Hello,

We hire out farm machinery from depots across the country and want to add a six-rotor crop-spraying drone. Hirers are often new to flying and rarely gentle. We would take 500 a year.

It must carry 10 L of spray, a payload of 10 kg, and take off at no more than 25 kg, the limit of our licence class. With a full tank it should hover on 3.3 kW and stay up for at least 8 minutes. If one motor stops, it must still be able to come down under power.

It has to run on the battery packs that we already own: 22.2 V, 16 Ah, 193 x 66 x 77 mm, 1.95 kg each, with a two-pole 10 mm anti-spark socket in one end. It must also take our stock spray tips: 110 degree flat fans with a 15 mm flange, 0.6 L/min each at 3 bar. We need at least 2 L/min in all.

One person should be able to fold it without tools to within 950 x 950 mm and 700 mm high, so that it fits in a pickup. It lands in stubble, so we want 120 mm clear under everything between the landing gear. Reckon on landings at twice the laden weight on one side only, and on somebody leaning on the end of a folded arm with 100 N.

It will be hosed down after each job, splashed with chemicals and left in the sun at up to 45 °C. Our depots must be able to change any damaged arm, leg or blade with hand tools.

The works cost should stay under 4,000 euros without packs. We expect a maker with its own machining, sheet-metal work and assembly, who buys from the usual plastics, rubber, foundry, composites, electronics and finishing firms.

Kind regards,
Head of fleet purchasing

The designer's answer:

**What 25 kg asks of six rotors**

At 25 kg each rotor holds up 245 / 6 = 41 N. If one motor stops, the controller also idles the opposite one, and four rotors carry 61 N each. Steering needs a reserve above that. I aim at about 110 N per rotor and size the structure for 115 N.

Hover power sets the propeller. With a 610 mm disc (0.292 m2) the air goes through at 7.7 m/s, so the ideal power is 6 x 41 x 7.7 = 1.9 kW. At 57 % overall efficiency that is 3.3 kW. A 457 mm propeller would need 4.4 kW. A 711 mm one needs its rotors 808 mm from the centre to keep the same gap, and then the folded arm is too long for the machine's height. So it is 610 mm, at a radius of 702 mm. The front and rear pairs stand 57 degrees apart, which leaves 60 mm between discs.

**Arms that fold down, not round**

The hinges sit at radius 322, with 424 mm of arm and pod beyond them. Neighbouring hinges are as little as 307 mm apart, so arms that swing sideways at one height would run into each other. Folding down avoids this. The pivot is 462 mm above the ground, and the hanging pod clears the floor by 37 mm. The nozzles swing in under the tank.

Lift bends the joint with 115 N x 0.35 m = 40 N m at its end faces. A screwed sleeve with a 44 x 4 thread pulls the faces together without play. A cam latch would be quicker, but it wears loose. The price is five turns per arm. A sleeve can still be left half screwed or shake loose, so a mark that shows it shut and a catch must be added.

A hand's 100 N at the end of the folded pod gives 42 N m. The tongue's heel bears about 15 mm from the pivot, so it takes 2.8 kN. The tongue is therefore a die-cast A380 I-beam, and the heel lands on a rib between the hinge base's ears. A disc spring and two fibre washers brake the falling arm.

**Tubes and their grip on the body**

The outer arm is a bought carbon tube, 30 x 27 mm. At the ferrule it sees 115 x 0.307 = 35 N m, or 39 MPa in 912 mm3. The root is a 6061 tube, 40 x 37 mm, with 64 N m at the clamp, or 38 MPa.

The clamp's screws stand in rows 54 mm apart. The outer row pulls with 115 x 618 / 54 = 1.3 kN, 660 N a screw. I don't want threaded inserts in plastic to carry that at every burst of power. The M4 screws run from wells in the floor, through the clamp, into nuts on an aluminium deck that ties all six arms together.

**Motor and blade**

A direct-drive motor suits this speed. Hover takes about 1.1 N m at 3,700 rpm. The bought 6218 stator and magnet ring give 1.5 N m lasting and 3 N m peak. At 3 N m and 6,000 rpm I expect 108 N of lift. Two sealed 698 bearings sit in one turned carrier, which also leads the stator's heat into the die-cast pod.

Blades fold on steel bushes. At 6,000 rpm a blade of about 39 g, centred at radius 120 mm, pulls with 0.039 x 0.12 x 628² = 1.85 kN. Its eye has (20 - 8.2) x 10 = 118 mm2 of net section, so 16 MPa. Laid-up carbon would be lighter, but twelve blades a machine at the price asked means moulding, in PA6-GF30. The blade rises 1.5 degrees near its root, so that its own pull takes up part of the lift's moment: 1.85 kN x 1.8 mm = 3 N m of about 10. The rest bends the eye, on top of the 16 MPa and the bore's notch. Whether wet nylon bears that at 45 °C must be worked out, then proved by overspeed and endurance runs. Three grooves core the thick neck so that it doesn't void.

**Two packs and where they go**

In parallel the packs would give 22.2 V and 149 A in hover. In series they give 44.4 V and 74 A, which halves the current in the main leads and in those to the pods. Full power draws about 300 A for seconds, hence 10 mm contacts at the main plug too, and a heavy-copper distribution board with a 60 A fuse for each pod (the fuses are not drawn).

The packs lie on a sheet plate on top of the tank, under the body, and slide out to the front. The polyethylene tank grows in the sun: 324 mm x 0.00015 x 30 K = 1.5 mm between the outermost fixings. One screw locates the plate, and four others sit in 12 mm slots.

**Tank and spray line**

Three tips would give 1.8 L/min, so there are four, giving 2.4 L/min. They hang under the side and rear arms, so that the machine doesn't fly into its own mist. The pump delivers 5 L/min.

The tank hangs below the body, where a leak can't reach the electronics in the body. It is rotationally moulded in HDPE: at 500 a year, the cheap tool outweighs the slow cycle. The belly falls by at least 21 degrees to one sump. All fixings go into blind pockets, so no screw pierces the wall.

**Landing on one skid**

Twice 25 kg on two legs is 245 N each. The legs splay by 22 degrees, so 92 N acts across each one. The weakest section is the bracket hole, 386 mm up: 35 N m on 268 mm3 is 132 MPa, and the push along the leg adds 3, against a yield of about 240 for 6061-T6. This leaves out any help from the tank. Foam sleeves on the skids soften the first contact.

**How the pieces are made**

- Fuselage, clamps, hinge bases, sleeves, sockets and saddles are moulded in PA6-GF30, with 0.6 degrees of draft on most deep faces and cored thick places. The canopy is ASA, for the sun.
- Pods and tongues are die-cast, 3,000 of each a year, with 2 degrees of draft on their main walls. Bores and threads are cut afterwards.
- Deck, hub plates, brackets and battery plate are laser-cut flat.
- Carriers, caps, shafts and masts are turned. Legs, skids and stalks are sawn tube.
- Bungs and root seals are pressed in EPDM.

**Leads, hoses and water**

Two power leads and a signal lead run inside each arm. A loose coil in the root tube gives the 80 mm that folding draws out. Bungs close both tubes where they meet the bay and the pod, because the hinge itself is open. The tank's leads part at three sealed connectors on the legs. A 12 mm hose feeds the pump and meter, and 8 mm hoses go on to the nozzles.

**Assembly and depot repair**

The power board goes into the fuselage first, then root tubes, clamps and deck. Legs, arms and pods follow while the bay is open, so that every lead can be plugged in. Then come electronics, canopy, the dressed tank, skids, nozzles, packs and finally propellers. A blade comes off with its hub's two pivot screws, a leg with its cross bolts, and on three of the four a connector's cable tie, once the skid is off. An arm comes off at the pivot bolt, after packs, canopy and shelf are off and its leads and hose are unplugged.

Each rotor is balanced at the works without blades. Blades are paired there, spares included, to within 3 g mm in weight times balance radius, and a depot always changes both blades of a rotor. Nylon takes up about 2 % of water from the air, or 0.8 g a blade, so the blades are conditioned before they are weighed, and a pair is stored together. The pivot screws have no locknuts, so they go back with fresh locking compound.

**Check against the brief**

The model that follows doesn't yet have the changes I call for above and below. All of them must be made before release.

- 10 L and 10 kg at 25 kg: missed. The machine is meant to weigh 15 kg with packs but comes to 16.9 kg as drawn. At 25 kg it carries 8.1 L. So 1.9 kg must come off the airframe. A weight list has to show where, for lighter pods and root tubes alone can't save that much, and what that adds to the cost.
- Hover on 3.3 kW: an estimate that holds at 25 kg only. With 10 L it is about 3.7 kW, so missed. Losing that 1.9 kg brings it back to 3.3 kW with nothing to spare, and the 57 % is an assumption, so the power is still to be measured.
- 8 minutes: 80 % of 710 Wh at 3.7 kW gives 9 minutes; to be tested.
- One motor out: the thrust is there, 66 N needed with a full tank against 108 N. But that takes about 3 x 66 / 108 = 1.8 N m, over the motors' lasting 1.5, so it must land soon. Opposite rotors turn opposite ways, so the four left can't steer heading apart from tilt. The controller needs a landing mode that lets the machine turn, which is still to be worked out. Control and heating are to be tested.
- Tips: met, the cap seats their 15 mm flange. Packs: drawn to your 193 x 66 x 77 mm, but with only 0.5 mm to spare between the stops, so I need the length of your longest pack to place them. Flow: 2.4 L/min by the tips' rating, to be tested on the full line.
- Folded size: met, 842 x about 770 x 600 mm, without tools. Thirty turns of the sleeves make it slow, and the right nozzle's cap swings past the skid with less than 1 mm to spare. As it hangs on rubber, that is too little: the stalks must be shortened and the passage tested.
- Ground clearance: met, 137 mm under the tank's outlet.
- One-sided landing: the legs hold by calculation; their moulded sockets and the inserts in floor and tank are to be tested.
- 100 N on a folded arm: to be tested.
- Washing, chemicals and 45 °C: to be tested. The motors' air gaps and the hinges are open, so the stators are varnished, the bearings sealed and the tubes closed with bungs.
- Repair with hand tools: met for arms, legs and blades. Half a gram between two blades would shake a rotor with 0.0005 x 0.12 x 628² = 24 N, and balancing takes more than hand tools. A pair matched at the works adds at most 0.000003 x 628² = 1.2 N, so the depot needs only a key and locking compound for the screws. How smoothly a changed pair runs is to be tested.
- Cost: not costed; every piece and the assembly must be priced against the 4,000 euros before release. Moulded blades, the rotationally moulded tank and shared mouldings serve it.

Other open points: 150 rpm/V x 44.4 V is 6,660 rpm unloaded, so full thrust needs well-charged packs. There is no common fuse and no stop button; the main plug between the right legs is the isolator. A short in the main leads could start a fire. Against that I count on a short-circuit cut-out in each pack; if the packs you own have none, or none that can break the 50 V of two full packs in series, the red main lead needs a fuse close to its pack that bears 300 A for seconds. Until you tell me what the packs have, protection against such a short is missed; if the fuse is needed, its rating, holder and place are still to be worked out. The plug is reached under the right rotor, so all six motors must first be stopped by radio. If the link is lost, the controller must land the machine and stop them itself; that setting isn't in the model yet. A second stop that needs neither the link nor a hand under the rotor has to be added.

design.py (build123d, millimetres) builds the pieces and their assembly, and ends with product, the parts list, where each made piece names the folder of its shop programs. Its other words: bodies: what moves as one, the first standing still; joins: how the copies of a body hold; joints: a tree, each at 0 in the pose drawn; stops: copies that meet at the end of a range; cables: drawn only; order: each copy with the way it comes from, and how far; show: about six seconds of the product at work; carries: the load of its use; yearly: how many are made in a year; spec: the ratings, loads, sizes and flows of such a product; drives: what moves each axis; tools: tool points with their payload; balances: it walks, flies, swims or balances. Part 1 of 4:

FILE: design.py
"""Six-rotor 10 L crop sprayer with arms that fold down. The nose points to -y."""
import math
from functools import cache

from build123d import *


# ---- Layout. Arms in turn: right, rear right, rear left, left, front left, front right
ARM_Z = 490
ROTOR_R = 702
FOLD_R = 322
PAIR_ANGLE = 57  # between the two front arms, and between the two rear arms
ARM_ANGLES = [0, 90 - PAIR_ANGLE / 2, 90 + PAIR_ANGLE / 2, 180, 270 - PAIR_ANGLE / 2, 270 + PAIR_ANGLE / 2]
SPINS = [1, -1, 1, -1, 1, -1]  # 1: anticlockwise from above
HUB_ANGLES = [86, 154, 23, 87, -17, 27]
BLADE_SWINGS = [(3, -3), (4, -5), (-6, 7), (-1, 0), (1, 0), (8, -8)]
SPRAY_ARMS = [0, 1, 2, 3]
SIDE_ARMS = [0, 3]
M3_CLEAR, M4_CLEAR, M6_CLEAR, M3_SINK = 3.4, 4.5, 6.6, 6.8
M4_WIDE, M6_WIDE = 5.5, 7  # over the tank's inserts, whose spacing scatters by 0.8 + 0.8 % in rotational moulding
DRAFT = 0.6

# ---- Body shells; z = 0 is the arm plane. Plans give the front right quarter
SEAM_PLAN = [(0, -187), (48, -164), (108, -130), (131, -66), (141, -50), (155, -40)]
# The canopy's plan at even steps up to CANOPY_H: the nose and the corners beside the front arm; then the side corners at the top
BROW_ROWS = [[(0, -183), (48, -163), (107, -129)], [(0, -172), (47, -158), (105, -125)], [(0, -152), (45, -144), (101, -116)],
             [(0, -127), (40, -121), (97, -102)], [(0, -102), (36, -97), (92, -86)]]
CANOPY_H, TOP_CORNERS, PLAN_R, NOSE_R = 80, [(104, -62), (126, -42), (151, -31)], 8, 28
NOSE_SLOT_X, NOSE_SLOT = 9, (11, 1.6, 1.3)  # width, height, depth
FACE_R = [155, 166, 166, 155, 166, 166]  # where each arm leaves the shells
# y, crown height, half width of the raised band, its edge height, shoulder height
DOME_ROWS = [(0, 76, 66, 71, 57), (32, 75.5, 69, 70, 55), (64, 73, 73, 66, 49), (96, 67, 76, 59, 42),
             (128, 58, 76, 50, 35), (160, 46, 72, 39, 25), (192, 30, 64, 24, 11)]
SHOULDER_X, BAND_STEP_W, BAND_STEP_H = 120, 6, 3.5
LOBE_LINE = [(40, 82), (120, 52), (170, 24)]  # x, z of the facets over the side arms
CANOPY_WALL, SEAM_GAP, GASKET_T = 2, 1, 1.5
BODY_WALL, BODY_DEPTH, BODY_TAPER, BODY_EDGE_R = 2.5, 44, 2, 6
NOTCH_D = 50
ROOF_CORNER_R, POST_ROOT_R, RIB_CORNER_R, RIB_ROOT_R = 1.5, 1, 1.35, 1.2  # inside the shells
POSTS = [(0, 150), (0, -150)] + [(x, y) for x in (98, -98) for y in (88, -88)]
POST_D, POST_BORE, WELL_D, WELL_BORE, WELL_CAP = 10.4, 5.2, 13, 8.5, 3
WELL_HOLE = 5  # for M4, with room for the two shells to shrink unequally
INSERT_HOLES, INSERT_L, BOARD_INSERT_L = {3: 4, 4: 5.6, 5: 6.4, 6: 8}, 8, 4  # the holes of stock heat-set inserts
# Each root tube lies on four saddle ribs and a spine; its clamp's screws pass from wells in the floor into nuts on the deck
CLAMP_R, CLAMP_PITCH, CLAMP_Y, CLAMP_L, CLAMP_GAP, CLAMP_WALL, CLAMP_BOSS_D = 111, 54, 26.5, 66, 0.5, 3, 9.4
CLAMP_WELL_D, CLAMP_WELL_BORE, CLAMP_WELL_TOP, WASHER_T = 13.6, 9.6, -4.2, 0.8
RIB_T, RIB_TOP, RIB_SLOT_L, PEG_D = 1.7, -12, 18.4, 4
GROMMETS, GROMMET_HOLE, GROMMET_BORE = [(68, 0), (-68, 0), (60, -36)], 26, 22
FLOOR_DRAINS, TAIL_LAMP_AT, TAIL_LAMP_HOLE = [(0, 78), (0, -78)], (26, 146), 7
DECK_Z, DECK_T, DECK_TIP, DECK_NOTCH, DECK_POST_ROOM, DECK_OPENING = 25, 2, (146, 34), 100, 14, 136  # the power board lifts out through the opening
SHELF_SIZE, SHELF_WAIST, SHELF_T, SHELF_SCREWS = (146, 92), (60, 52), 3, [(x, y) for x in (66, -66) for y in (37, -37)]
CLINCH_NUTS = {3: (4.2, 6.3, 1.5), 4: (5.4, 7.9, 2)}  # hole, body and height of self-clinching nuts
PDB_Z, PDB_T, PDB_FLAT, PDB_CORNER = -36, 2, 112, 22
POD_PLUG_R, AUX_PLUGS, TERMINALS = 46, [(0, -48), (0, 48)], [(0, 13), (0, -13)]
POD_PLUG_PINS, AUX_PLUG_PINS = (7.2, 4.5), (5, 1.8)  # pitch and hole of XT60 and XT30
TERMINAL_SIZE, TERMINAL_PINS, LUG_T, LUG_REACH = (13, 13, 8.5), (5, 2.54, 1.5), 2.5, 26  # pins: rows, pitch, hole
PDB_HOLES = [(x, y) for x in (44, -44) for y in (22, -22)]
PAD_SIZE, CONTROLLER_SIZE, PMU_SIZE, RECEIVER_SIZE, MODULE_X = (44, 66, 3), (48, 73, 23), (53, 34, 14), (51, 41, 13), 86
SEAL_D, SEAL_T, SEAL_GROOVE, SEAL_LIP_D, SEAL_LIP_T, SEAL_GRIP = 62, 5.5, 6, 55, 2, 2
LOOM = [(3.6, -2, 4), (-3.6, -2, 4), (0, 4, 3)]  # y, z and diameter of an arm's plus, minus and throttle lead
BUNG_L, BUNG_FLANGE, BUNG_WALL, BUNG_GRIP = 8, 1.5, 2.4, 0.4

# ---- Arm roots and folding joints; x = 0 is the fold
ROOT_D, ROOT_WALL, ROOT_START = 40, 1.5, 74
SOCKET_D, SOCKET_START, SOCKET_FLOOR, SOCKET_PLAY = 45, -62, -8, 0.1
SOCKET_SCREWS_X, SOCKET_SCREW_TURNS = (-48, -19), (0, 90, -90)
ROOT_NUT_D, ROOT_NUT_L, ROOT_NUT_TOP, ROOT_NUT_HEAD = 5, 7, 19.7, 6  # the countersunk head lies under the tube's round all over
BLOCK_X, BLOCK_TOP, BLOCK_BOTTOM, LATTICE_PITCH, LATTICE_RIB = (-4, 9), 24, -8, 8.6, 1.6
EAR_START, EAR_OUT, EAR_WALL, EAR_BOTTOM, EAR_CHAMFER = -18, 18.5, 3, -37, 5
EAR_WEB, ANVIL_T, ANVIL_Z, ANVIL_ROOT_R = 4, 4.5, -28, 1  # a web across each ear takes the pivot bolt's squeeze; the heel lands on a rib from ear to ear
PIVOT_Z, PIVOT_D, KNUCKLE_BORE = -28, 5.1, 5.3
THREAD_D, THREAD_PITCH, THREAD_DEPTH, THREAD_PLAY, THREAD_FLANK, THREAD_RELIEF = 44, 4, 1.6, 0.2, 30, 6
RELIEF_D, SPIGOT_BORE, SPIGOT_START, BUTT_X, THREAD_TIGHT, THREAD_L = 40.2, 34, 7, 30, 0.19, 15
# The tongue is an I-beam that bears 100 N on the pod against the fold's stop
TONGUE_W, TONGUE_WEB, TONGUE_FLANGE, TONGUE_TOP, KNUCKLE_R, HEEL_L, SLOT_START = 16, 3.2, 3, -4, 7.5, 16, -6
FRICTION_D, FRICTION_T, DISC_SPRING = 14, 1, (5.2, 15, 0.7, 0.85)  # bore, outside, thickness, fitted height: 800 N, which brakes the fold with 3 N m
HEEL_T, END_WALL, END_RIB = 7, 3, 4.5  # the tongue stands on the ferrule's end wall, where a rib as deep as the lip takes the top flange's pull
FERRULE_D, FERRULE_END = 35, 73
FLANGE_T, FERRULE_RING, FERRULE_LIP, CROSS_PIN_X, CROSS_PIN_D, CROSS_PIN_HOLE = 22, 3, 7, 60, 3, 3.1  # the tube goes 36 deep
SLEEVE_X, SLEEVE_L, SLEEVE_D, SLEEVE_NOSE_D, SLEEVE_TAPER, SLEEVE_PLAY, FLUTES = 15, 54, 50, 42, (35, 46), 0.4, 24
SLEEVE_TURNS, FOLD_ANGLE = 5, 90
TUBE_D, TUBE_WALL = 30, 1.5
CLIP_R, ANTENNA_R, CLIP_L, CLIP_HALF, CLIP_BACK, CLIP_EYE_Z, CLIP_EYE, ANTENNA_TURN = 203, 240, 12, 9, (16, 6), -29, (13, 8.2, 6), 20  # back: radius and offset; eye: outside, bore, length
ANTENNA_THREAD, TIE_W, TIE_T, TIE_HEAD, TIE_DRAW, HOSE_TIE_R = 8, 4.8, 1.2, (7, 4), 0.1, 505
HOSE_D, MAIN_HOSE_D, HOSE_PLAY, HOSE_SEAT, HOSE_BESIDE = 8, 12, 0.1, 12, (15, -12)  # push-in fittings for 8 and 12 mm hose; the hose's place beside the carbon tube
MAST_R, MAST_D, MAST_TOP, MAST_THREAD, MAST_STUDS, MAST_RELIEF = 178, 14, 89, 5, (7, 12), (3.8, 1.3)
MAST_NUT_ROOM = 5  # for the nut that locks the compass on its heading
STRAP_WALL, STRAP_SEAT, STRAP_EAR_Y, STRAP_EAR_T, STRAP_HALF, STRAP_GAP = 3, 27.5, 28.5, 5, 33, 0.5
PUCK_D, PUCK_BASE_H, PUCK_DOME_H = 58, 13, 8

# ---- Pods; the origin is on the motor's axis at the tube's height, x outward
POD_D, POD_WALL, POD_TOP, POD_BOTTOM, POD_KNEE, POD_FLOOR_D, POD_DRAFT = 76, 2, 14, -14, -6, 67, 2
NOSE_X, NOSE_INSIDE, NOSE_BOW, NOSE_HALF, NOSE_ROOT = 44.5, 40.5, 2.8, 20, (24, 25)
NECK_END, TUBE_END, NECK_HALF, NECK_SHOULDER, NECK_TOP, RIDGE_HALF, NECK_GAP = -92, -42, 18.5, 8, 18.5, 8, 0.4
NECK_LUGS, LUG_D, LUG_H = [(x, y) for x in (-68, -49) for y in (20.5, -20.5)], 7, (8, 5)
TUBE_SCREWS_X, TUBE_SCREW_Z = (-85, -77), 4.5
COVER_SCREWS, BOSS_D = [(x, y) for x in (13, -13) for y in (26, -26)], 6.6
FIN_T, FIN_PITCH, FIN_Z = 1.8, 6, -19
GATE_LAND = (13, 2.5, 0.2)  # width, height and rise of the flat on which the gate is trimmed
LENS_W, LENS_H, LENS_DEPTH, LENS_WALL, LENS_FLANGE, SILL_Z = 27, 9, 4, 1.2, 2, -9.3
WINDOW_DRAFT, WINDOW_PLAY = 4, 0.2  # the die's halves shut on each other along the window's sides; the play is that at the sill
LAMP_BOARD = (30, 11, 1.6)
DRAIN_X, DRAIN_D = 30, 3
PHASE_SLOT, PHASE_PITCH = (-25, 6, 15), 4.3  # x, width, length
ESC_SIZE, ESC_X = (38, 42, 13), 5
CARRIER_D, CARRIER_FOOT_D, CARRIER_FOOT_H, CARRIER_H, CARRIER_LIP_D, CARRIER_LIP_H, CARRIER_PCD = 32, 38, 5, 28, 16, 2, 26
BEARING_BORE, BEARING_D, BEARING_W, BEARING_SPLIT, SPACER_PLAY = 8, 19, 6, 11.5, 0.1  # 698
STATOR_D, STATOR_H, STATOR_SLOTS, MAGNETS, AIR_GAP = 62, 18, 24, 28, 0.4
BELL_D, BELL_BORE, BELL_Z, BELL_H, BELL_PLAY = 70, 67, 16, 24, 0.04
CAP_D, CAP_RIM, CAP_H, CAP_FLAT_D, CAP_SPIGOT, CAP_RECESS_D, CAP_RECESS = 71, 5.5, 9, 34, 2, 63, 3.5
VENTS, VENT_W, VANE_START_D, VANE_Z = 18, 6, 44, 0.5  # the cap is a radial fan that draws air up through the stator
SHAFT_SEAT_D, SHAFT_HEAD_D, SHAFT_HEAD_H, SHAFT_L, SHAFT_PRESS, CLIP_GROOVE = 11.5, 16, 2, 30, 0.04, (6, 0.9)
JOURNAL_PLAY, PILOT_PLAY, PRELOAD_GAP = 0.02, 0.03, 1  # the shaft slides into the bearings, and its head centres the hub
HUB_PCD, HUB_D, HUB_T, HUB_END_D, TOP_PLATE_T, TOP_PLATE_MID = 23, 32, 5, 16, 3, 19  # 4 x M3 on 23: the usual seat of a 24 inch propeller
BLADE_PIVOT, BLADE_ROOT_D, BLADE_ROOT_H, BLADE_SCREW_D, BLADE_SCREW_HOLE = 25, 20, 10, 4, 4.2
EYE_FACE_D, EYE_RUNOUT_R = 24, 10  # the neck is flush with the eye's faces, which run out into it
SHANK_BLEND = (33, 66)  # between these radii the neck's full section turns into the aerofoil
BLADE_GROOVES = [((6.3, 4.4, 1), -2, 1), ((8, -1.5, 1), -3, 4.5), ((6.5, -6, 0.5), -13, 9)]  # they core the neck from below: where the floor starts, its heading and its fall
BLADE_GROOVE_L, BLADE_GROOVE_W, BLADE_GROOVE_R, BLADE_GROOVE_DRAFT = 36, 1.8, 0.8, 1.5
PRECONE, PRECONE_R = 1.5, 92  # the blade rises from its eye as far as this radius, so that its own pull takes up the lift's moment
BUSH_D, BUSH_L, BUSH_PLAY, SHIM_T = 8, 12, 0.2, 0.5  # 1 is left for the wave spring
# radius; y and z of the leading edge; y and z of the trailing edge; thickness
BLADE_ROWS = [(26, 9.6, 0, -9.6, 0, 10.8), (31, 9.7, 0, -10.5, 0, 10.8), (36, 9.8, 0.4, -12.5, -1.4, 10.5), (44, 10.5, 2.5, -19, -6, 8.2), (56, 12, 4, -28, -10, 6.2), (76, 14, 5, -31, -11.5, 5),
              (92, 14.7, 5, -29.5, -10.3, 4.4), (110, 15, 4.5, -27, -8, 4), (150, 15, 3.5, -22, -5, 3.6), (190, 15, 3, -17.5, -3, 3.2), (230, 14.5, 2.2, -14, -2, 2.7),
              (262, 13.5, 1.8, -11.5, -1.4, 2.3), (286, 11, 1.2, -9, -1.1, 1.9), (305, 5, 0.4, -7, -0.9, 1.4)]
TRAILING_T, CAMBER = 0.7, 0.045  # a rotor lifts 43 N at 3800 rpm, and 108 N with 3 N m at 6000
BLADE_STOPS = (-96, 121)  # from straight out: back onto the hub plate, and forward onto a hub screw's head

# ---- Nozzle stalks
STALK_X, MOUNT_SCREW_Y, MOUNT_D, MOUNT_L, MOUNT_FLANGE_T, MOUNT_WALL = -18, 14, 20, 33, 3, 2.5
BOBBIN_D, BOBBIN_H, BOBBIN_STUD = 19, 10, 6
COLLAR_D, COLLAR_H, STALK_THREAD, STALK_STUD = 18, 9, 10, 10
STALK_D, STALK_WALL, STALK_L = 12, 1.5, 119
NOZZLE_H, VALVE_Z, NOZZLE_CAP_H, COUPLING_R, COUPLING_Z = 42, -20, 27, 16, -7.5
TIP_D, TIP_FLANGE = 10, (15, 2)  # the usual flanged spray tip
NOZZLE_TURNS = [115, 260, 185, 340]  # as each body ends on its thread; the tip is turned across the track before the cap clamps it
COUPLING_TURNS = [72, 200, 298, 112]

# ---- Landing gear; a leg's z runs up from the skid's axis
SKID_X, SKID_L, LEG_Y, LEG_SPLAY, LEG_D, LEG_WALL = 274, 530, 58, 22, 20, 1.5
FOOT_D, FOOT_L, FOOT_GRIP = 36, 180, 0.5
SKID_CHAMFER = 0.4
LEG_START, LEG_SEAT, LEG_BOLT_DOWN = 11, 10, 30
SKID_BOLT_Y, SKID_BOLT_Z, TANK_BOLT_Z, BRACKET_Z = 14, 30, 323, 386
FITTING_D, FITTING_PLAY, TEE_HALF, TEE_H, TEE_GAP, TEE_SEAT = 26, 0.1, 22, 42, 0.3, 14.5
LEG_FLANGE, LEG_FLANGE_T, LEG_SCREWS, LEG_SOCKET_L, LEG_ROOT_R = (42, 48), 4, [(x, y) for x in (15, -15) for y in (19, -19)], 44, 1.6
SADDLE_L, SADDLE_PAD, SADDLE_WING, SADDLE_SCREW_Y, SADDLE_BOLT_Z = 32, 14.5, (26, 4), 19, 10  # wing: reach and thickness
PLUG_PLATE, PLUG_SCREWS, TEE_EYE_H = (140, 36, 2), [(-26, 12), (-26, -12)], 12
POWER_PLUG, POWER_TONGUE, PLUG_GRIP, MAIN_PARTING = (22, 44, 20), (10, 38, 15), 0.04, -10  # length, width, thickness of the 10 mm two-pole connectors
LINK_D, LINK_L, LINK_Z, LINK_TURN, LINK_TIE_Z = 14, (30, 27), 385, 60, 26  # the sealed connectors of the tank's leads; lengths of socket and plug

# ---- Tank; z = 0 is its top. The plan is that of the core, on which the edges' radius rolls
TANK_Z, TANK_BELT, TANK_EDGE_R, TANK_WALL, MELT_FILLET = 346, -76, 10, 3, 0.8
TANK_INSERT_L, INSERT_PROUD, INSERT_HEAD = {4: INSERT_L, 6: 12.7}, 1.5, 2  # inserts in blind pockets, behind which the wall stays shut: length, the head's height and its step
TANK_FRONT, TANK_REAR = [(38, -185), (118, -123)], (48, 326)
TANK_SIDE_Y = (-92, 96)
TANK_LEANS = [(15, 69), (20, 60), (22, 58), (LEG_SPLAY, 55), (12, 55), (8, 68)]  # over and under the belt, from front to rear
TAIL_RISE, SUMP_Y, SUMP_Z, SUMP_D, SUMP_LEAN, SUMP_EDGE_R = 40, 26, -184, 50, 25, 8  # the belly falls to the sump by 21 degrees or more from every side
PLATFORM_HALF, PLATFORM_H, CHANNEL_W, CHANNEL_DEPTH, STEP_SLOPE = 87, 2, 24, 3, 45  # straps pass under the plate in the channels
FILLER_Y, NECK_D, NECK_H, NECK_FOOT, NECK_BORE = 268, 91, 24, 3, 80
LID_THREAD, LID_PITCH, LID_TURNS, LID_RIB, LID_RIB_Z, LID_PLAY = 96, 6, 2, (3.2, 1.4), 9.5, 0.3  # drum thread 96 x 6; the rib's foot and crest
LID_D, LID_DEPTH, LID_TOP, LID_GASKET, LID_SQUEEZE, VENT_D = 102, 20, 2.5, (84, 3), 0.9, 6  # gasket: bore, thickness
OUTLET_HOLE, OUTLET_DROP, PLUMBING_DROP, PUMP_FOOT_T = 16, 16, 29, 3
# On the belly's rear slope: y up the slope from the tail
PUMP_Y, PUMP_PORT_X, PUMP_FEET, METER_Y, METER_FEET = -205, 35, [(x, y) for x in (-22, 15) for y in (30, -30)], -121, [(0, 12), (0, -12)]
TRAY_HALF, TRAY_Y, TRAY_T, TRAY_TAB, TRAY_SCREW = 85, (-125, 215), 1.5, (32, 22, 19), (0, -134)
# The screw in the tab locates the plate; four more in slots beside the packs let the tank shrink, and grow in the sun
SLIDE_SCREWS, SLIDE_SLOT, SLIDE_WASHER = [(x, y) for y in (60, 190) for x in (76, -76)], (12, 6.5), (4.3, 12, 1.6)
TRAY_SLOT_X, TRAY_SLOT_Y, TRAY_SLOT = (64, 74), (-95, -33, 29, 91, 153), (37, 5)
CHEVRON_X, CHEVRON_Y, CHEVRON_PITCH, CHEVRON_ROWS, CHEVRON, CHEVRON_ANGLE = 31, -98, 18.5, 16, (46, 4), 43
PACK_SIZE, PACK_Y, PACK_SOCKET_Z, BELT_W, BELT_T = (66, 193, 77), 10, 58, 20, 2  # the packs lie side by side on the rear half of the plate, and slide out to the front
PACK_PAD, PACK_SPACER, PACK_STOP, STOP_SCREW_X, PACK_PLAY, PACK_LANE = (128, 180, 2), (44, 170, 4), (74, 11, 5), 31, 0.5, 40
STANDOFF_D, STANDOFF_L, STOP_HOLE = 4.2, 4, 4.7  # the stops sit on standoffs in the plate, which keeps their spacing
# On the tank's front face: x across, y up the face
BRACKET_PLAN, BRACKET_T = [(35, 76), (45, 26), (45, -38)], 3
BRACKET_SCREWS = [(x, y) for x in (18, -18) for y in (24, 54)]
RADAR_Y, RADAR_SIZE, RADAR_FEET = 42, (60, 57, 14), 3
RADAR_SCREWS = [(33, 10), (-33, 10), (30, 70), (-30, 70)]
CAMERA_Y, CAMERA_SIZE, CAMERA_LAMP_X, CAMERA_LAMP_D, CAMERA_SCREWS = -29, (92, 26, 28), 31, 19, [(30, -4), (-30, -4)]

# ---- Sizes that follow from those above
SKID_Z = FOOT_D / 2
SPLAY = math.radians(LEG_SPLAY)
LEG_REACH = (ARM_Z - BODY_DEPTH - SKID_Z) / math.cos(SPLAY)
LEG_TOP_X = SKID_X - LEG_REACH * math.sin(SPLAY)
LEG_L = LEG_REACH - LEG_SEAT - LEG_START
ROOT_L = FOLD_R + SOCKET_FLOOR - ROOT_START
TUBE_START = FOLD_R + BUTT_X + FERRULE_LIP
TUBE_L = ROTOR_R + TUBE_END - BUNG_FLANGE - TUBE_START
CLAMP_SCREWS = [(x, y) for x in (CLAMP_PITCH / 2, -CLAMP_PITCH / 2) for y in (CLAMP_Y, -CLAMP_Y)]
RING_R = CLAMP_R - CLAMP_PITCH / 2
CAP_Z = BELL_Z + BELL_H
HUB_Z = CAP_Z + CAP_H
GROOVE_Z = POD_TOP - CAP_Z + 0.1
MAST_L = MAST_TOP - MAST_NUT_ROOM - STRAP_SEAT
MOUNT_FEET = [(STALK_X, s * MOUNT_SCREW_Y) for s in (1, -1)]
BLADE_RISE = SHIM_T + BLADE_ROOT_H / 2
BLADE_Z = HUB_Z + HUB_T + BLADE_RISE
BLADE_GROOVE_PLACES = [Pos(start) * Rot(0, 0, heading) * Rot(0, fall, 0) for start, heading, fall in BLADE_GROOVES]
SPACER_L = CARRIER_H - CARRIER_LIP_H - 2 * BEARING_W
TANK_HALF = SKID_X - (TANK_Z + TANK_BELT - SKID_Z) * math.tan(SPLAY) - (SADDLE_PAD + INSERT_PROUD + TANK_EDGE_R) / math.cos(SPLAY)
TRAY_Z = TANK_Z + PLATFORM_H
PACK_SEAT = TRAY_T + PACK_PAD[2]
PACK_X, PACK_MIDDLE = (PACK_SIZE[0] + PACK_SPACER[2]) / 2, PACK_Y + PACK_SIZE[1] / 2
STOP_Y = [PACK_MIDDLE + s * (PACK_SIZE[1] + PACK_STOP[1] + PACK_PLAY) / 2 for s in (-1, 1)]
STOP_SCREWS = [(s * STOP_SCREW_X, y) for y in STOP_Y for s in (1, -1)]
CHANNEL_Y = TRAY_SLOT_Y[::2]
LOW = (Align.CENTER, Align.CENTER, Align.MIN)
HIGH = (Align.CENTER, Align.CENTER, Align.MAX)
CUT, COMMON = Mode.SUBTRACT, Mode.INTERSECT
FLIP, TO_X, TO_Y = Rot(180, 0, 0), Rot(0, 90, 0), Rot(-90, 0, 0)


# ================================================================ Sketch helpers
def slope(height, angle=DRAFT):
    return height * math.tan(math.radians(angle))


def turned(point, angle):
    c, s = math.cos(math.radians(angle)), math.sin(math.radians(angle))
    return (point[0] * c - point[1] * s, point[0] * s + point[1] * c)


def circle_of(diameter, count=4, start=45):
    return [turned((diameter / 2, 0), start + k * 360 / count) for k in range(count)]


def outline(points, plane=Plane.XY, radius=0):
    face = Face(Wire.make_polygon([(*p, 0) for p in points]))
    if face.normal_at().Z < 0:
        face = Face(Wire.make_polygon([(*p, 0) for p in points[::-1]]))
    return plane * (face.fillet_2d(radius, face.vertices()) if radius else face)


def panel(x0, x1, y0, y1, z=0, radius=0):
    return outline([(x0, y0), (x1, y0), (x1, y1), (x0, y1)], Plane.XY.offset(z), radius)


def about_z(points):
    """A profile of (radius, z), to revolve about z."""
    return outline(points, Plane.XZ)


def both_sides(half):
    return half + [(-x, y) for x, y in half[::-1] if x]


def inset(points, by):
    """An anticlockwise polygon, moved in."""
    out = []
    for a, b, c in zip(points[-1:] + points, points, points[1:] + points[:1]):
        u, v = (Vector(*b) - Vector(*a)).normalized(), (Vector(*c) - Vector(*b)).normalized()
        shift = (u + v) * (by / (1 + u.dot(v)))
        out.append((b[0] - shift.Y, b[1] + shift.X))
    return out


def body_plan(quarter, by, z):
    plan = outline(inset(both_sides(quarter + [(x, -y) for x, y in quarter[::-1]]), by))
    corners = [v for v in plan.vertices() if abs(v.X) > 60]
    plan = plan.fillet_2d(NOSE_R, [v for v in plan.vertices() if v not in corners])
    return Plane.XY.offset(z) * plan.fillet_2d(PLAN_R, [v for v in plan.vertices() if any((Vector(v) - Vector(c)).length < 0.01 for c in corners)])


def rib_foot(a, b, thickness, z):
    across = (Vector(*b) - Vector(*a)).normalized() * (thickness / 2)
    return outline([(p[0] + s * across.Y, p[1] - s * across.X) for p, s in ((a, 1), (b, 1), (b, -1), (a, -1))], Plane.XY.offset(z))


def on_arms(points):
    return [turned(p, angle) for angle in ARM_ANGLES for p in points]


def at_height(points, z):
    return [(*p, z) for p in points]


def sharp_edges(shape, inside=True):
    """A solid's inside corners, or its outside ones."""
    normals = {}
    for face in shape.faces():
        for edge in face.edges():
            normals.setdefault(edge, []).append(face.normal_at(edge @ 0.5))
    return ShapeList(edge for edge, n in normals.items() if n[0].cross(n[-1]).dot(edge % 0.5) * (-1 if inside else 1) > 0.1)


# ================================================================ Body
def dome_section(y, crown, band, edge, shoulder, drop, wall):
    foot = (band + BAND_STEP_W - wall / 4, edge - BAND_STEP_H - drop)
    fall = (foot[1] - shoulder + drop) / (SHOULDER_X - foot[0])
    side = [(band - wall / 4, edge - drop), foot, (SHOULDER_X + 50, shoulder - drop - 50 * fall), (SHOULDER_X + 50, -40)]
    points = [Vector(x, y, z) for x, z in both_sides(side)]
    lines = [Edge.make_line(a, b) for a, b in zip(points, points[1:])]
    return Face(Wire([*lines, Edge.make_three_point_arc(points[-1], (0, y, crown - drop), points[0])]))


@cache
def canopy_skin(wall=0, rim=SEAM_GAP):
    """The canopy as a solid; with a wall, the room inside it."""
    rows = [(-r[0], *r[1:]) for r in DOME_ROWS[:0:-1]] + DOME_ROWS
    steep = [(b[1] - a[1]) / (b[0] - a[0]) for a, b in zip(rows[:1] + rows, rows[1:] + rows[-1:])]
    lobe = [(x, z - 1.1 * wall) for x, z in LOBE_LINE]
    plans = [body_plan(SEAM_PLAN, wall, rim)]
    for k, brow in enumerate(BROW_ROWS):
        share = (k + 1) / len(BROW_ROWS)
        sides = [(a[0] + share * (b[0] - a[0]), a[1] + share * (b[1] - a[1])) for a, b in zip(SEAM_PLAN[3:], TOP_CORNERS)]
        plans.append(body_plan(brow + sides, wall, share * CANOPY_H - 0.45 * wall))
    with BuildPart() as skin:
        loft(plans)
        loft([dome_section(*row, wall * math.hypot(1, s), wall) for row, s in zip(rows, steep)], mode=COMMON)
        extrude(outline(both_sides(lobe + [(lobe[-1][0], -10)]), Plane.XZ), 200, both=True, mode=COMMON)
    return skin.part


def notch_places():
    return [Rot(0, 0, angle) * Pos(r, 0, 0) * TO_X for angle, r in zip(ARM_ANGLES, FACE_R)]


@cache
def canopy_room():
    """The room under the canopy, round its posts and in their bores; every corner of the roof is rounded."""
    with BuildPart() as bores:
        with Locations(*POSTS):
            Cone(POST_BORE / 2, POST_BORE / 2 - slope(CANOPY_H), CANOPY_H, align=LOW)
            Cone(INSERT_HOLES[4] / 2, INSERT_HOLES[4] / 2 - 0.04, INSERT_L + 1, align=LOW)
        add(canopy_skin(CANOPY_WALL, -1), mode=COMMON)
    with BuildPart() as room:
        add(canopy_skin(CANOPY_WALL, -1))
        fillet(sharp_edges(room.part, inside=False).filter_by_position(Axis.Z, NOTCH_D / 2, CANOPY_H), ROOF_CORNER_R)
        with Locations(*POSTS):
            Cone(POST_D / 2, POST_D / 2 + slope(CANOPY_H), CANOPY_H, align=LOW, mode=CUT)
        fillet(sharp_edges(room.part, inside=False).filter_by_position(Axis.Z, NOTCH_D / 2, CANOPY_H), POST_ROOT_R)
        add(bores.part)
    return room.part


def post_feet():
    """The posts' ends, which stand under the rim."""
    return [Solid.make_cone(POST_D / 2, POST_D / 2 + slope(SEAM_GAP), SEAM_GAP, Plane((*p, 0))) for p in POSTS]


def rim_openings():
    """Six notches for the arms, and two blind slots in the nose."""
    nose, half = SEAM_PLAN[0][1], NOSE_SLOT[0] / 2
    slots = [Solid.extrude((panel(x - half, x + half, nose, nose + 16) - body_plan(SEAM_PLAN, NOSE_SLOT[2], 0)).face(), (0, 0, SEAM_GAP + NOSE_SLOT[1])) for x in (NOSE_SLOT_X, -NOSE_SLOT_X)]
    return slots + [Solid.make_cylinder(NOTCH_D / 2, 16, Plane(place).offset(-8)) for place in notch_places()]


def make_canopy():
    with BuildPart() as part:
        add(canopy_skin())
        add(post_feet())
        add(canopy_room(), mode=CUT)
        add(rim_openings(), mode=CUT)
    return part.part


@cache
def fuselage_skin(wall=0):
    with BuildPart() as skin:
        loft([body_plan(SEAM_PLAN, wall + BODY_TAPER, wall - BODY_DEPTH), body_plan(SEAM_PLAN, wall, 0)], ruled=True)
        fillet(skin.edges().group_by(Axis.Z)[0], BODY_EDGE_R - wall)
    return skin.part


def leg_inserts():
    return [(sx * LEG_TOP_X + x, sy * LEG_Y + y) for sx in (1, -1) for sy in (1, -1) for x, y in LEG_SCREWS]


def clamp_screws():
    return on_arms([(CLAMP_R + x, y) for x, y in CLAMP_SCREWS])


@cache
def fuselage_underside():
    """What the mould cores out from below."""
    with BuildPart() as holes:
        for places, bore, height in ((POSTS, WELL_BORE, BODY_DEPTH - WELL_CAP), (clamp_screws(), CLAMP_WELL_BORE, BODY_DEPTH + CLAMP_WELL_TOP)):
            with Locations(*at_height(places, -BODY_DEPTH)):
                Cone(bore / 2 + slope(height), bore / 2, height, align=LOW)
        with Locations(*at_height(leg_inserts(), -BODY_DEPTH)):
            Cylinder(INSERT_HOLES[4] / 2, INSERT_L + 1, align=LOW)
    return holes.part


def twin_rib():
    """Two screw wells and the pair of ribs between them; the second rib lies toward +x, flush with the wells."""
    floor = BODY_WALL / 2 - BODY_DEPTH
    tall = -CLAMP_GAP - floor
    well, rib = CLAMP_WELL_D / 2 + slope(tall), RIB_T + 2 * slope(tall)
    with BuildPart() as slots:
        with BuildSketch(Plane.XY.offset(BODY_WALL - BODY_DEPTH)):
            with Locations((well / 2 - rib / 4, 0)):
                with GridLocations(0, RIB_SLOT_L + rib, 1, 2):
                    SlotOverall(RIB_SLOT_L, well - 1.5 * rib, rotation=90)
        extrude(amount=tall, taper=-DRAFT)
        fillet(slots.edges().group_by(Axis.Z)[0], RIB_ROOT_R)
    with BuildPart() as part:
        with BuildSketch(Plane.XY.offset(floor)) as plan:
            add(panel(-rib / 2, well, -CLAMP_Y, CLAMP_Y))
            with GridLocations(0, 2 * CLAMP_Y, 1, 2):
                Circle(well)
            fillet(plan.vertices().group_by(Axis.X)[0], RIB_CORNER_R)
        extrude(amount=tall, taper=DRAFT)
        add(slots.part, mode=CUT)
    return part.part


def arm_saddle():
    """What carries a root tube, which lies along x; the peg stands in the middle."""
    floor = BODY_WALL / 2 - BODY_DEPTH
    low, spine, peg_h = RIB_TOP - floor, 0.5 - ROOT_D / 2 - floor, ROOT_WALL + 1 - ROOT_D / 2 - floor
    reach, ribs = (CLAMP_PITCH - CLAMP_WELL_D + RIB_T) / 2, twin_rib()
    with BuildPart() as part:
        with PolarLocations(-CLAMP_PITCH / 2, 2):
            add(ribs)
        for y, height in ((CLAMP_Y, low), (0, spine), (-CLAMP_Y, low)):
            extrude(rib_foot((-reach, y), (reach, y), RIB_T + 2 * slope(height), floor), height, taper=DRAFT)
        Cylinder(ROOT_D / 2, 2 * CLAMP_L, rotation=(0, 90, 0), mode=CUT)
        with Locations((0, 0, floor)):
            Cone(PEG_D / 2 + slope(peg_h), PEG_D / 2, peg_h, align=LOW)
    return part.part


def rounded_in(ribs):
    """Ribs and bosses that stand on the floor, rounded where they meet and at their roots."""
    with BuildPart() as part:
        extrude(body_plan(SEAM_PLAN, 0, -BODY_DEPTH), BODY_WALL)
        add(ribs)
        fillet(sharp_edges(part.part).filter_by(lambda edge: abs((edge % 0.5).Z) > 0.9), RIB_CORNER_R)
        fillet(sharp_edges(part.part).group_by(Axis.Z, tol_digits=2)[0], RIB_ROOT_R)
        split(bisect_by=Plane.XY.offset(BODY_WALL - BODY_DEPTH))
    return part.part


def leg_bosses():
    """Four bosses over the rear right leg, and their ribs."""
    floor, height, feet = BODY_WALL / 2 - BODY_DEPTH, INSERT_L + 2, leg_inserts()[:4]
    with BuildPart() as part:
        with Locations(*at_height(feet, floor)):
            Cone(POST_D / 2 + 0.5, POST_D / 2 + 0.3, height, align=LOW)
        extrude([rib_foot(feet[a], feet[b], RIB_T + 2 * slope(height), floor) for a, b in ((0, 1), (1, 3), (3, 2), (2, 0))], height - 1, taper=DRAFT)
    return rounded_in(part.part)


def floor_ribs():
    """The six saddles on their ring, the canopy's wells and the power board's bosses."""
    floor, saddle = BODY_WALL / 2 - BODY_DEPTH, arm_saddle()
    low, ring = RIB_TOP - floor, on_arms([(RING_R, -CLAMP_Y), (RING_R, CLAMP_Y)])
    with BuildPart() as part:
        with Locations(*[Rot(0, 0, angle) * Pos(CLAMP_R, 0) for angle in ARM_ANGLES]):
            add(saddle)
        extrude([rib_foot(a, b, RIB_T + 2 * slope(low), floor) for a, b in zip(ring[1::2], ring[2::2] + ring[:1])], low - 1, taper=DRAFT)
        with Locations(*at_height(POSTS, floor)):
            Cone(WELL_D / 2 + slope(-floor), WELL_D / 2, -floor, align=LOW)
        with Locations(*at_height(PDB_HOLES, floor)):
            Cone(INSERT_HOLES[3] + 0.1, INSERT_HOLES[3], PDB_Z - floor, align=LOW)
    return rounded_in(part.part)


def make_fuselage():
    ribs, bosses = floor_ribs(), leg_bosses()
    with BuildPart() as part:
        add(fuselage_skin())
        add(fuselage_skin(BODY_WALL), mode=CUT)
        with PolarLocations(0, 2):
            add([bosses, bosses.mirror(Plane.XZ)])
        add(ribs)
        with Locations(*at_height(PDB_HOLES, PDB_Z)):
            Cylinder(INSERT_HOLES[3] / 2, BOARD_INSERT_L + 1, align=HIGH, mode=CUT)
        add(fuselage_underside(), mode=CUT)
        for places, d in ((POSTS, WELL_HOLE), (clamp_screws(), M4_CLEAR)):
            with Locations(*places):
                Cylinder(d / 2, 1 - CLAMP_WELL_TOP, align=HIGH, mode=CUT)
        for places, d in ((GROMMETS, GROMMET_HOLE), (FLOOR_DRAINS, DRAIN_D), ([TAIL_LAMP_AT], TAIL_LAMP_HOLE)):
            with Locations(*at_height(places, -BODY_DEPTH)):
                Cylinder(d / 2, BODY_WALL, align=LOW, mode=CUT)
        with Locations(*notch_places()):
            Cylinder(NOTCH_D / 2, 16, mode=CUT)
    return part.part


def rim_gasket(reach):
    with BuildPart() as part:
        extrude(body_plan(SEAM_PLAN, 0, 0), GASKET_T)
        extrude(body_plan(SEAM_PLAN, BODY_WALL, 0), GASKET_T, mode=CUT)
        with Locations(*[Rot(0, 0, angle) * Pos(r, 0, 0) for angle, r in zip(ARM_ANGLES, FACE_R)]):
            Box(30, NOTCH_D, 10, mode=CUT)
        extrude(outline([(0, 0), *[turned((400, 0), ARM_ANGLES[k]) for k in reach]]), GASKET_T, mode=COMMON)
    return part.part


def make_end_gasket():
    return rim_gasket((4, 5))


def make_side_gasket():
    return rim_gasket((5, 0))


def make_root_seal():
    bore, lip = (ROOT_D - SEAL_GRIP) / 2, -SEAL_GROOVE - SEAL_LIP_T
    with BuildPart() as part:
        revolve(about_z([(bore, lip), (SEAL_LIP_D / 2, lip), (SEAL_LIP_D / 2, -SEAL_GROOVE), (NOTCH_D / 2, -SEAL_GROOVE), (NOTCH_D / 2, 0),
                         (SEAL_D / 2, 0), (SEAL_D / 2, SEAL_T), (bore, SEAL_T)]), Axis.Z)
        fillet(part.edges().filter_by(GeomType.CIRCLE).group_by(Axis.Z)[-1].sort_by(SortBy.RADIUS)[-1], 4)
    return part.part


def tube_bung(outside, bore):  # the slit by which it goes over the leads is left out
    """Shuts a tube's end round the loom, and holds the leads off the sawn edge."""
    skirt, inside = bore / 2 + BUNG_GRIP, bore / 2 + BUNG_GRIP - BUNG_WALL
    with BuildPart() as part:
        revolve(about_z([(0, -BUNG_FLANGE), (outside / 2 - 0.1, -BUNG_FLANGE), (outside / 2 - 0.1, 0), (skirt, 0), (skirt, BUNG_L - 2),
                         (skirt - 2 * BUNG_GRIP, BUNG_L), (inside, BUNG_L), (inside - 0.2, BUNG_FLANGE), (0, BUNG_FLANGE)]), Axis.Z)
        for y, z, d in LOOM:
            with Locations((-z, y)):
                Cylinder(d / 2, 2 * BUNG_FLANGE, mode=CUT)
    return part.part


def make_root_bung():
    return tube_bung(ROOT_D, ROOT_D - 2 * ROOT_WALL)


def make_pod_bung():
    return tube_bung(TUBE_D, TUBE_D - 2 * TUBE_WALL)


def make_arm_clamp():
    height = DECK_Z - CLAMP_GAP
    with BuildPart() as part:
        Cylinder(ROOT_D / 2 + CLAMP_WALL, CLAMP_L + 2, rotation=(0, 90, 0))
        extrude(panel(-CLAMP_L / 2, CLAMP_L / 2, -40, 40, CLAMP_GAP), height, taper=1, mode=COMMON)
        for x in (CLAMP_PITCH / 2, -CLAMP_PITCH / 2):
            extrude(rib_foot((x, -CLAMP_Y), (x, CLAMP_Y), CLAMP_WALL, CLAMP_GAP), height, taper=DRAFT)
        with Locations(*at_height(CLAMP_SCREWS, CLAMP_GAP)):
            Cone(CLAMP_BOSS_D / 2 + slope(height), CLAMP_BOSS_D / 2, height, align=LOW)
            Cone(M4_CLEAR / 2 + slope(height), M4_CLEAR / 2, height, align=LOW, mode=CUT)
        Cylinder(ROOT_D / 2, CLAMP_L + 2, rotation=(0, 90, 0), mode=CUT)
    return part.part


def make_deck():
    between = [(a + b) / 2 for a, b in zip(ARM_ANGLES, ARM_ANGLES[1:] + [360])]
    star = [p for a, b in zip(ARM_ANGLES, between) for p in (turned((DECK_TIP[0], -DECK_TIP[1]), a), turned(DECK_TIP, a), turned((DECK_NOTCH, 0), b))]
    with BuildPart() as part:
        extrude(outline(star, radius=6), DECK_T)
        with BuildSketch():
            Circle(DECK_OPENING / 2)
            with Locations(*clamp_screws()):
                Circle(CLINCH_NUTS[4][0] / 2)
            with Locations(*SHELF_SCREWS):
                Circle(CLINCH_NUTS[3][0] / 2)
            with Locations(*POSTS):
                Circle(DECK_POST_ROOM / 2)
        extrude(amount=DECK_T, mode=CUT)
    return part.part


def make_controller_shelf():
    (x, y), (waist_x, waist_y) = ([v / 2 for v in size] for size in (SHELF_SIZE, SHELF_WAIST))
    with BuildPart() as part:
        extrude(outline(both_sides([(x, -y), (x, -waist_y), (waist_x, -waist_y), (waist_x, waist_y), (x, waist_y), (x, y)]), radius=6), SHELF_T)
        with Locations(*SHELF_SCREWS):
            Hole(M3_CLEAR / 2)
    return part.part


def make_power_terminal():
    rows, pitch, hole = TERMINAL_PINS
    with BuildPart() as part:
        Box(*TERMINAL_SIZE, align=LOW)
        with Locations((0, 0, TERMINAL_SIZE[2])):
            Cylinder(3, TERMINAL_SIZE[2] - 0.4, align=HIGH, mode=CUT)
        with GridLocations(pitch, pitch, rows, rows):
            Cylinder(hole / 2 - 0.1, PDB_T + 1.5, align=HIGH)
    return part.part


def make_cable_lug():
    with BuildPart() as part:
        with BuildSketch():
            with Locations((4, 0)):
                SlotOverall(20, 12)
            Circle(M6_CLEAR / 2, mode=CUT)
        extrude(amount=LUG_T)
        with Locations(Pos(LUG_REACH, 0, 5) * TO_X):
            Cylinder(5, 16, align=HIGH)
            Cylinder(4.05, 12, align=HIGH, mode=CUT)
    return part.part


def pdb_corners():
    far, near = PDB_FLAT / 2, PDB_FLAT / 2 - PDB_CORNER
    return both_sides([(near, -far), (far, -near), (far, near), (near, far)])


def make_power_board():
    with BuildPart() as part:
        extrude(outline(pdb_corners()), PDB_T)
        with Locations(*PDB_HOLES):
            Hole(1.6)
        with Locations(*TERMINALS):
            with GridLocations(TERMINAL_PINS[1], TERMINAL_PINS[1], TERMINAL_PINS[0], TERMINAL_PINS[0]):
                Hole(TERMINAL_PINS[2] / 2)
        for places, (pitch, d) in (([Rot(0, 0, angle) * Pos(POD_PLUG_R, 0) for angle in ARM_ANGLES], POD_PLUG_PINS), ([Pos(*p) * Rot(0, 0, 90) for p in AUX_PLUGS], AUX_PLUG_PINS)):
            with Locations(*places):
                with GridLocations(0, pitch, 1, 2):
                    Hole(d / 2)
    return part.part


def board_plug(width, depth, height, pins):
    """A mated pair; the chamfered side is its key, at the minus pin."""
    key = depth / 3
    with BuildPart() as part:
        extrude(outline([(-depth / 2, width / 2), (depth / 2, width / 2), (depth / 2, key - width / 2), (depth / 2 - key, -width / 2), (key - depth / 2, -width / 2), (-depth / 2, key - width / 2)]), height)
        with GridLocations(0, pins[0], 1, 2):
            Cylinder(pins[1] / 2 - 0.15, PDB_T + 1.5, align=HIGH)
            with Locations((0, 0, height)):
                Cylinder(0.28 * depth, 3, align=HIGH, mode=CUT)
    return part.part


def foam_pad(size):
    with BuildPart() as part:
        with BuildSketch():
            RectangleRounded(*size[:2], 4)
        extrude(amount=size[2])
    return part.part


def make_damping_pad():
    return foam_pad(PAD_SIZE)


def boxed_module(size, ports):
    """A closed case with a row of keyed sockets in each end."""
    long_x = size[0] > size[1]
    with BuildPart() as part:
        with BuildSketch():
            RectangleRounded(*size[:2], 3)
        extrude(amount=size[2])
        chamfer(part.edges().group_by(Axis.Z)[-1], 1)
        with Locations((0, 0, size[2] / 2)):
            with GridLocations(*((size[0], 8, 2, ports) if long_x else (5, size[1], ports, 2))):
                Box(*((4, 6, 5) if long_x else (3.6, 4, 9)), mode=CUT)
    return part.part


def make_flight_controller():
    return boxed_module(CONTROLLER_SIZE, 8)


def make_power_module():
    return boxed_module(PMU_SIZE, 3)

def make_receiver():
    return boxed_module(RECEIVER_SIZE, 4)


def make_status_lamp():
    with BuildPart() as part:
        Cylinder(12, 8, align=LOW)
        fillet(part.edges().sort_by(Axis.Z)[-1], 5)
    return part.part


def make_grommet():  # the membrane that the cables pierce, and that grips them, is left out
    bore, hole = GROMMET_BORE / 2, GROMMET_HOLE / 2
    with BuildPart() as part:
        revolve(about_z([(bore, -2), (hole + 2.5, -2), (hole + 2.5, 0), (hole, 0), (hole, BODY_WALL), (hole + 0.9, BODY_WALL), (hole - 0.5, BODY_WALL + 3), (bore, BODY_WALL + 3)]), Axis.Z)
    return part.part


# ================================================================ Arm roots and folding joints
def socket_screws():
    """Six seats on the hinge base's socket, z outward."""
    return [Pos(x, 0, 0) * Rot(turn, 0, 0) * Pos(0, 0, SOCKET_D / 2 + (0.6 if turn and x > SOCKET_SCREWS_X[0] else 0)) for turn in SOCKET_SCREW_TURNS for x in SOCKET_SCREWS_X]


def make_root_tube():
    with BuildPart() as part:
        with BuildSketch(Plane.YZ):
            Circle(ROOT_D / 2)
            Circle(ROOT_D / 2 - ROOT_WALL, mode=CUT)
        extrude(amount=ROOT_L)
        with Locations(*[Pos(FOLD_R - ROOT_START, 0, 0) * seat * Pos(0, 0, ROOT_D / 2 - ROOT_NUT_TOP) for seat in root_nuts()]):
            CounterSinkHole(ROOT_NUT_D / 2, ROOT_NUT_HEAD / 2 + ROOT_D / 2 - ROOT_NUT_TOP, 5, 90)
        with Locations((CLAMP_R - ROOT_START, 0, -ROOT_D / 2)):
            Cylinder(PEG_D / 2 + 0.1, 8, mode=CUT)
    return part.part


def root_nuts():
    return [Pos(x, 0, 0) * Rot(turn, 0, 0) * Pos(0, 0, ROOT_NUT_TOP) for turn in SOCKET_SCREW_TURNS for x in SOCKET_SCREWS_X]


def make_root_nut():  # the bulge that setting raises inside the tube is left out
    with BuildPart() as part:
        Cylinder(ROOT_NUT_D / 2, ROOT_NUT_L, align=HIGH)
        Cone(ROOT_NUT_D / 2, ROOT_NUT_HEAD / 2, (ROOT_NUT_HEAD - ROOT_NUT_D) / 2, align=HIGH)
        Hole(1.5)
    return part.part


def groove_width(depth):
    """Of the lock thread's groove, so far above its floor."""
    return THREAD_PITCH / 2 + THREAD_PLAY + 2 * slope(depth - (THREAD_DEPTH + THREAD_PLAY) / 2, THREAD_FLANK)


def helix_turns(section, pitch, first, turns):
    """Turns of a thread about z, from the height first on; the section is of (radius, z)."""
    turn = Solid.sweep(about_z(section), Edge.make_helix(pitch, pitch, section[0][0]), is_frenet=True)
    return [turn.moved(Pos(0, 0, first + k * pitch)) for k in range(turns)]


def thread_grooves(floor, outward, first, turns):
    depth = THREAD_DEPTH + 2 * THREAD_PLAY
    return helix_turns([(floor + outward * d, side * groove_width(d) / 2) for d, side in ((0, -1), (0, 1), (depth, 1), (depth, -1))], THREAD_PITCH, first, turns)


@cache
def lock_thread():
    crest, length = THREAD_D / 2 - THREAD_PLAY, BUTT_X - SLEEVE_X
    with BuildPart() as part:
        revolve(about_z([(0, -1), (RELIEF_D / 2, -1), (crest, 1), (crest, length - 2), (RELIEF_D / 2, length), (0, length)]), Axis.Z)
        for groove in thread_grooves(crest - THREAD_DEPTH, 1, -THREAD_PITCH, SLEEVE_TURNS + 1):
            add(groove, mode=CUT)
    return part.part


def make_hinge_base(machined=True):
    socket, block_w, slot = SOCKET_D / 2, BLOCK_X[1] - BLOCK_X[0], TONGUE_W / 2 + FRICTION_T
    cell_x, cell_y = (block_w - 3 * LATTICE_RIB) / 2 - 0.3, LATTICE_PITCH - LATTICE_RIB
    with BuildPart() as pockets:
        for x in (BLOCK_X[0] + LATTICE_RIB + 0.3, BLOCK_X[1] - LATTICE_RIB - 0.3 - cell_x):
            for y in [k * LATTICE_PITCH for k in range(-2, 3)]:
                extrude(panel(x, x + cell_x, y - cell_y / 2, y + cell_y / 2, BLOCK_TOP, 0.8), -(BLOCK_TOP - 9), taper=DRAFT)
        Cylinder(ROOT_D / 2 + 1, 60, rotation=(0, 90, 0), mode=CUT)
    with BuildPart() as ear:
        extrude(panel(EAR_START, BLOCK_X[1], slot - slope(20), EAR_OUT + slope(-PIVOT_Z)), EAR_BOTTOM, taper=DRAFT)
        extrude(outline([(EAR_START - 1, 1), (EAR_START - 1, EAR_BOTTOM + EAR_CHAMFER + 1), (EAR_START + EAR_CHAMFER + 1, EAR_BOTTOM - 1), (BLOCK_X[1] - EAR_CHAMFER - 1, EAR_BOTTOM - 1),
                         (BLOCK_X[1] + 1, EAR_BOTTOM + EAR_CHAMFER + 1), (BLOCK_X[1] + 1, 1)], Plane.XZ), 30, both=True, mode=COMMON)
        for x0, x1 in ((EAR_START + EAR_WALL, -EAR_WEB / 2), (EAR_WEB / 2, BLOCK_X[1] - EAR_WALL)):
            extrude(panel(x0, x1, slot + EAR_WALL, EAR_OUT - EAR_WALL, EAR_BOTTOM), 26, taper=DRAFT, mode=CUT)
    with BuildPart() as pads:
        Cylinder(socket + 0.6, 120, rotation=(0, 90, 0))
        with BuildSketch(Plane.XZ):
            with Locations((SOCKET_SCREWS_X[1] - 3, 0)):
                SlotOverall(34, 12)
        extrude(amount=30, both=True, mode=COMMON)
    with BuildPart() as part:
        revolve(outline([(SOCKET_START, 0), (SOCKET_START, socket - 0.6), (SOCKET_START + 0.6, socket), (BLOCK_X[1] - 1, socket), (BLOCK_X[1] - 0.5, RELIEF_D / 2),
                         (SLEEVE_X - 1, RELIEF_D / 2), (SLEEVE_X - 1, 0)]), Axis.X)
        add(pads.part)
        block = panel(*BLOCK_X, -socket - 1, socket + 1, 0)
        extrude(block, BLOCK_TOP, taper=DRAFT)
        extrude(block, BLOCK_BOTTOM, taper=DRAFT)
        add(ear.part)
        add(ear.part.mirror(Plane.XZ))
        extrude(panel(EAR_START + 2, SLOT_START + 1, -slot - 1, slot + 1), -socket, taper=DRAFT)  # ties the ears together behind the slot
        extrude(panel(EAR_START, EAR_START + ANVIL_T + 2 * slope(-ANVIL_Z), -slot - 1, slot + 1), ANVIL_Z, taper=DRAFT)  # the heel's anvil
        fillet(sharp_edges(part.part).filter_by(lambda edge: abs((edge % 0.5).X) > 0.9).group_by(Axis.Z, tol_digits=2)[0], ANVIL_ROOT_R)
        add(pockets.part, mode=CUT)
        add(lock_thread().moved(Pos(SLEEVE_X, 0, 0) * TO_X))
        seat, stop = (ROOT_D + SOCKET_PLAY) / 2, ROOT_D / 2 - ROOT_WALL
        socket_bore = [(SOCKET_START, seat + 0.5), (SOCKET_START + 0.5, seat), (SOCKET_FLOOR, seat)] if machined else [(SOCKET_START, seat - 0.2), (SOCKET_FLOOR, seat - 0.8)]
        revolve(outline([(SOCKET_START, 0), *socket_bore, (SOCKET_FLOOR, stop), (SPIGOT_START, stop - slope(SPIGOT_START - SOCKET_FLOOR, 1)), (SPIGOT_START, SPIGOT_BORE / 2),
                         (BUTT_X, SPIGOT_BORE / 2 + slope(BUTT_X - SPIGOT_START)), (BUTT_X, 0)]), Axis.X, mode=CUT)
        extrude(panel(SLOT_START - 0.2, BUTT_X + 2, -slot - 0.2, slot + 0.2, EAR_BOTTOM), 26, taper=DRAFT, mode=CUT)
        if machined:
            with Locations(*socket_screws()):
                Cylinder(M3_CLEAR / 2, 8, align=HIGH, mode=CUT)
            with Locations((0, 0, PIVOT_Z)):
                Cylinder(PIVOT_D / 2, 60, rotation=(90, 0, 0), mode=CUT)
    return part.part


def make_hinge_tongue(machined=True):  # inside the sleeve
    flange, ferrule, seat, shoulder = RELIEF_D / 2, FERRULE_D / 2, (TUBE_D + SOCKET_PLAY) / 2, BUTT_X + FLANGE_T
    heel, lip, upper, lower = PIVOT_Z - ANVIL_Z, BUTT_X + FERRULE_LIP, TONGUE_TOP - TONGUE_FLANGE, TONGUE_FLANGE + 1.2 - flange
    rise, way = flange - ferrule, seat - TUBE_WALL - 0.4
    with BuildPart() as tongue:
        with BuildSketch(Plane.XZ):
            with Locations((0, PIVOT_Z)):
                Circle(KNUCKLE_R)
        extrude(amount=TONGUE_W / 2, both=True, taper=POD_DRAFT)
        side = [(-5.5, PIVOT_Z + 3), (6, TONGUE_TOP), (BUTT_X + 1, TONGUE_TOP), (BUTT_X + 1, -flange - 0.5), (12, -flange - 0.5), (10, -flange - 2.5),
                (heel + HEEL_T, PIVOT_Z - HEEL_L), (heel, PIVOT_Z - HEEL_L), (heel, PIVOT_Z)]
        extrude(outline(side, Plane.XZ), TONGUE_W / 2, both=True, taper=POD_DRAFT)
        revolve(outline([(-10, 0), (-10, 45), (10, 45), (10.5, flange + 2), (12.5, flange), (BUTT_X + 1, flange - 0.1), (BUTT_X + 1, 0)]), Axis.X, mode=COMMON)
        pocket = [(7.8, upper), (1.4, -19.6), (6, -22), (9, lower), (BUTT_X - 0.2, lower), (BUTT_X - 0.2, upper)]
        for s in (1, -1):
            extrude(outline(pocket, Plane.XZ.offset(s * TONGUE_W / 2), 1.5), (TONGUE_W - TONGUE_WEB) / 2, dir=(0, s, 0), taper=2 * POD_DRAFT, mode=CUT)
    with BuildPart() as cable_way:
        revolve(outline([(BUTT_X, 0), (BUTT_X, way - slope(FERRULE_LIP, 6)), (lip, way), (lip, 0)]), Axis.X)
        split(bisect_by=Plane((BUTT_X, 0, TONGUE_TOP + 1), z_dir=(slope(1, 6), 0, 1)), keep=Keep.TOP)
    with BuildPart() as recess:
        revolve(outline([(BUTT_X + END_WALL, 0), (BUTT_X + END_WALL, way - slope(FERRULE_LIP - END_WALL, 6)), (lip, way), (lip, 0)]), Axis.X)
        split(bisect_by=Plane((lip, 0, TONGUE_TOP + 1 - END_RIB), z_dir=(slope(1, 6), 0, -1)), keep=Keep.TOP)
    core = seat - 0.25 - slope(FERRULE_END - lip, 1)
    bored, cored = [(lip, core), (lip, seat), (FERRULE_END - 0.5, seat), (FERRULE_END, seat + 0.5)], [(FERRULE_END, seat - 0.25)]
    with BuildPart() as part:
        revolve(outline([(BUTT_X, 0), (BUTT_X, flange), (lip + FERRULE_RING, flange), (lip + FERRULE_RING + rise, ferrule), (shoulder - FERRULE_RING - rise, ferrule), (shoulder - FERRULE_RING, flange),
                         (shoulder, flange), (shoulder + rise, ferrule), (FERRULE_END, ferrule), (FERRULE_END, 0)]), Axis.X)
        add(tongue.part)
        add([cable_way.part, recess.part], mode=CUT)
        revolve(outline([(lip - 0.5, 0), (lip - 0.5, core), *(bored if machined else cored), (FERRULE_END, 0)]), Axis.X, mode=CUT)
        for s in (1, -1):
            edge = TONGUE_W / 2 + flange
            draft = [(BUTT_X - 1, s * TONGUE_W / 2), (BUTT_X, s * TONGUE_W / 2), (BUTT_X + slope(flange, POD_DRAFT), s * edge), (BUTT_X - 1, s * edge)]
            extrude(outline(draft, Plane.XY.offset(TONGUE_TOP + 0.5)), -flange, mode=CUT)
            with Locations(Pos(0, 0, PIVOT_Z) * Rot(s * 90, 0, 0)):
                Cone(KNUCKLE_BORE / 2 - 0.25 - slope(TONGUE_W / 2, 2 * POD_DRAFT), KNUCKLE_BORE / 2 - 0.25, TONGUE_W / 2, align=LOW, mode=CUT)
        if machined:
            with Locations((0, 0, PIVOT_Z)):
                Cylinder(KNUCKLE_BORE / 2, 60, rotation=(90, 0, 0), mode=CUT)
            with Locations((CROSS_PIN_X, 0, 0)):
                Cylinder(CROSS_PIN_HOLE / 2, 60, rotation=(90, 0, 0), mode=CUT)
    return part.part


def make_friction_washer():
    return ring(KNUCKLE_BORE, FRICTION_D, FRICTION_T)


def make_pivot_spring():
    bore, outside, thickness, height = DISC_SPRING
    with BuildPart() as part:
        revolve(about_z([(outside / 2, 0), (outside / 2, thickness), (bore / 2, height), (bore / 2, height - thickness)]), Axis.Z)
    return part.part
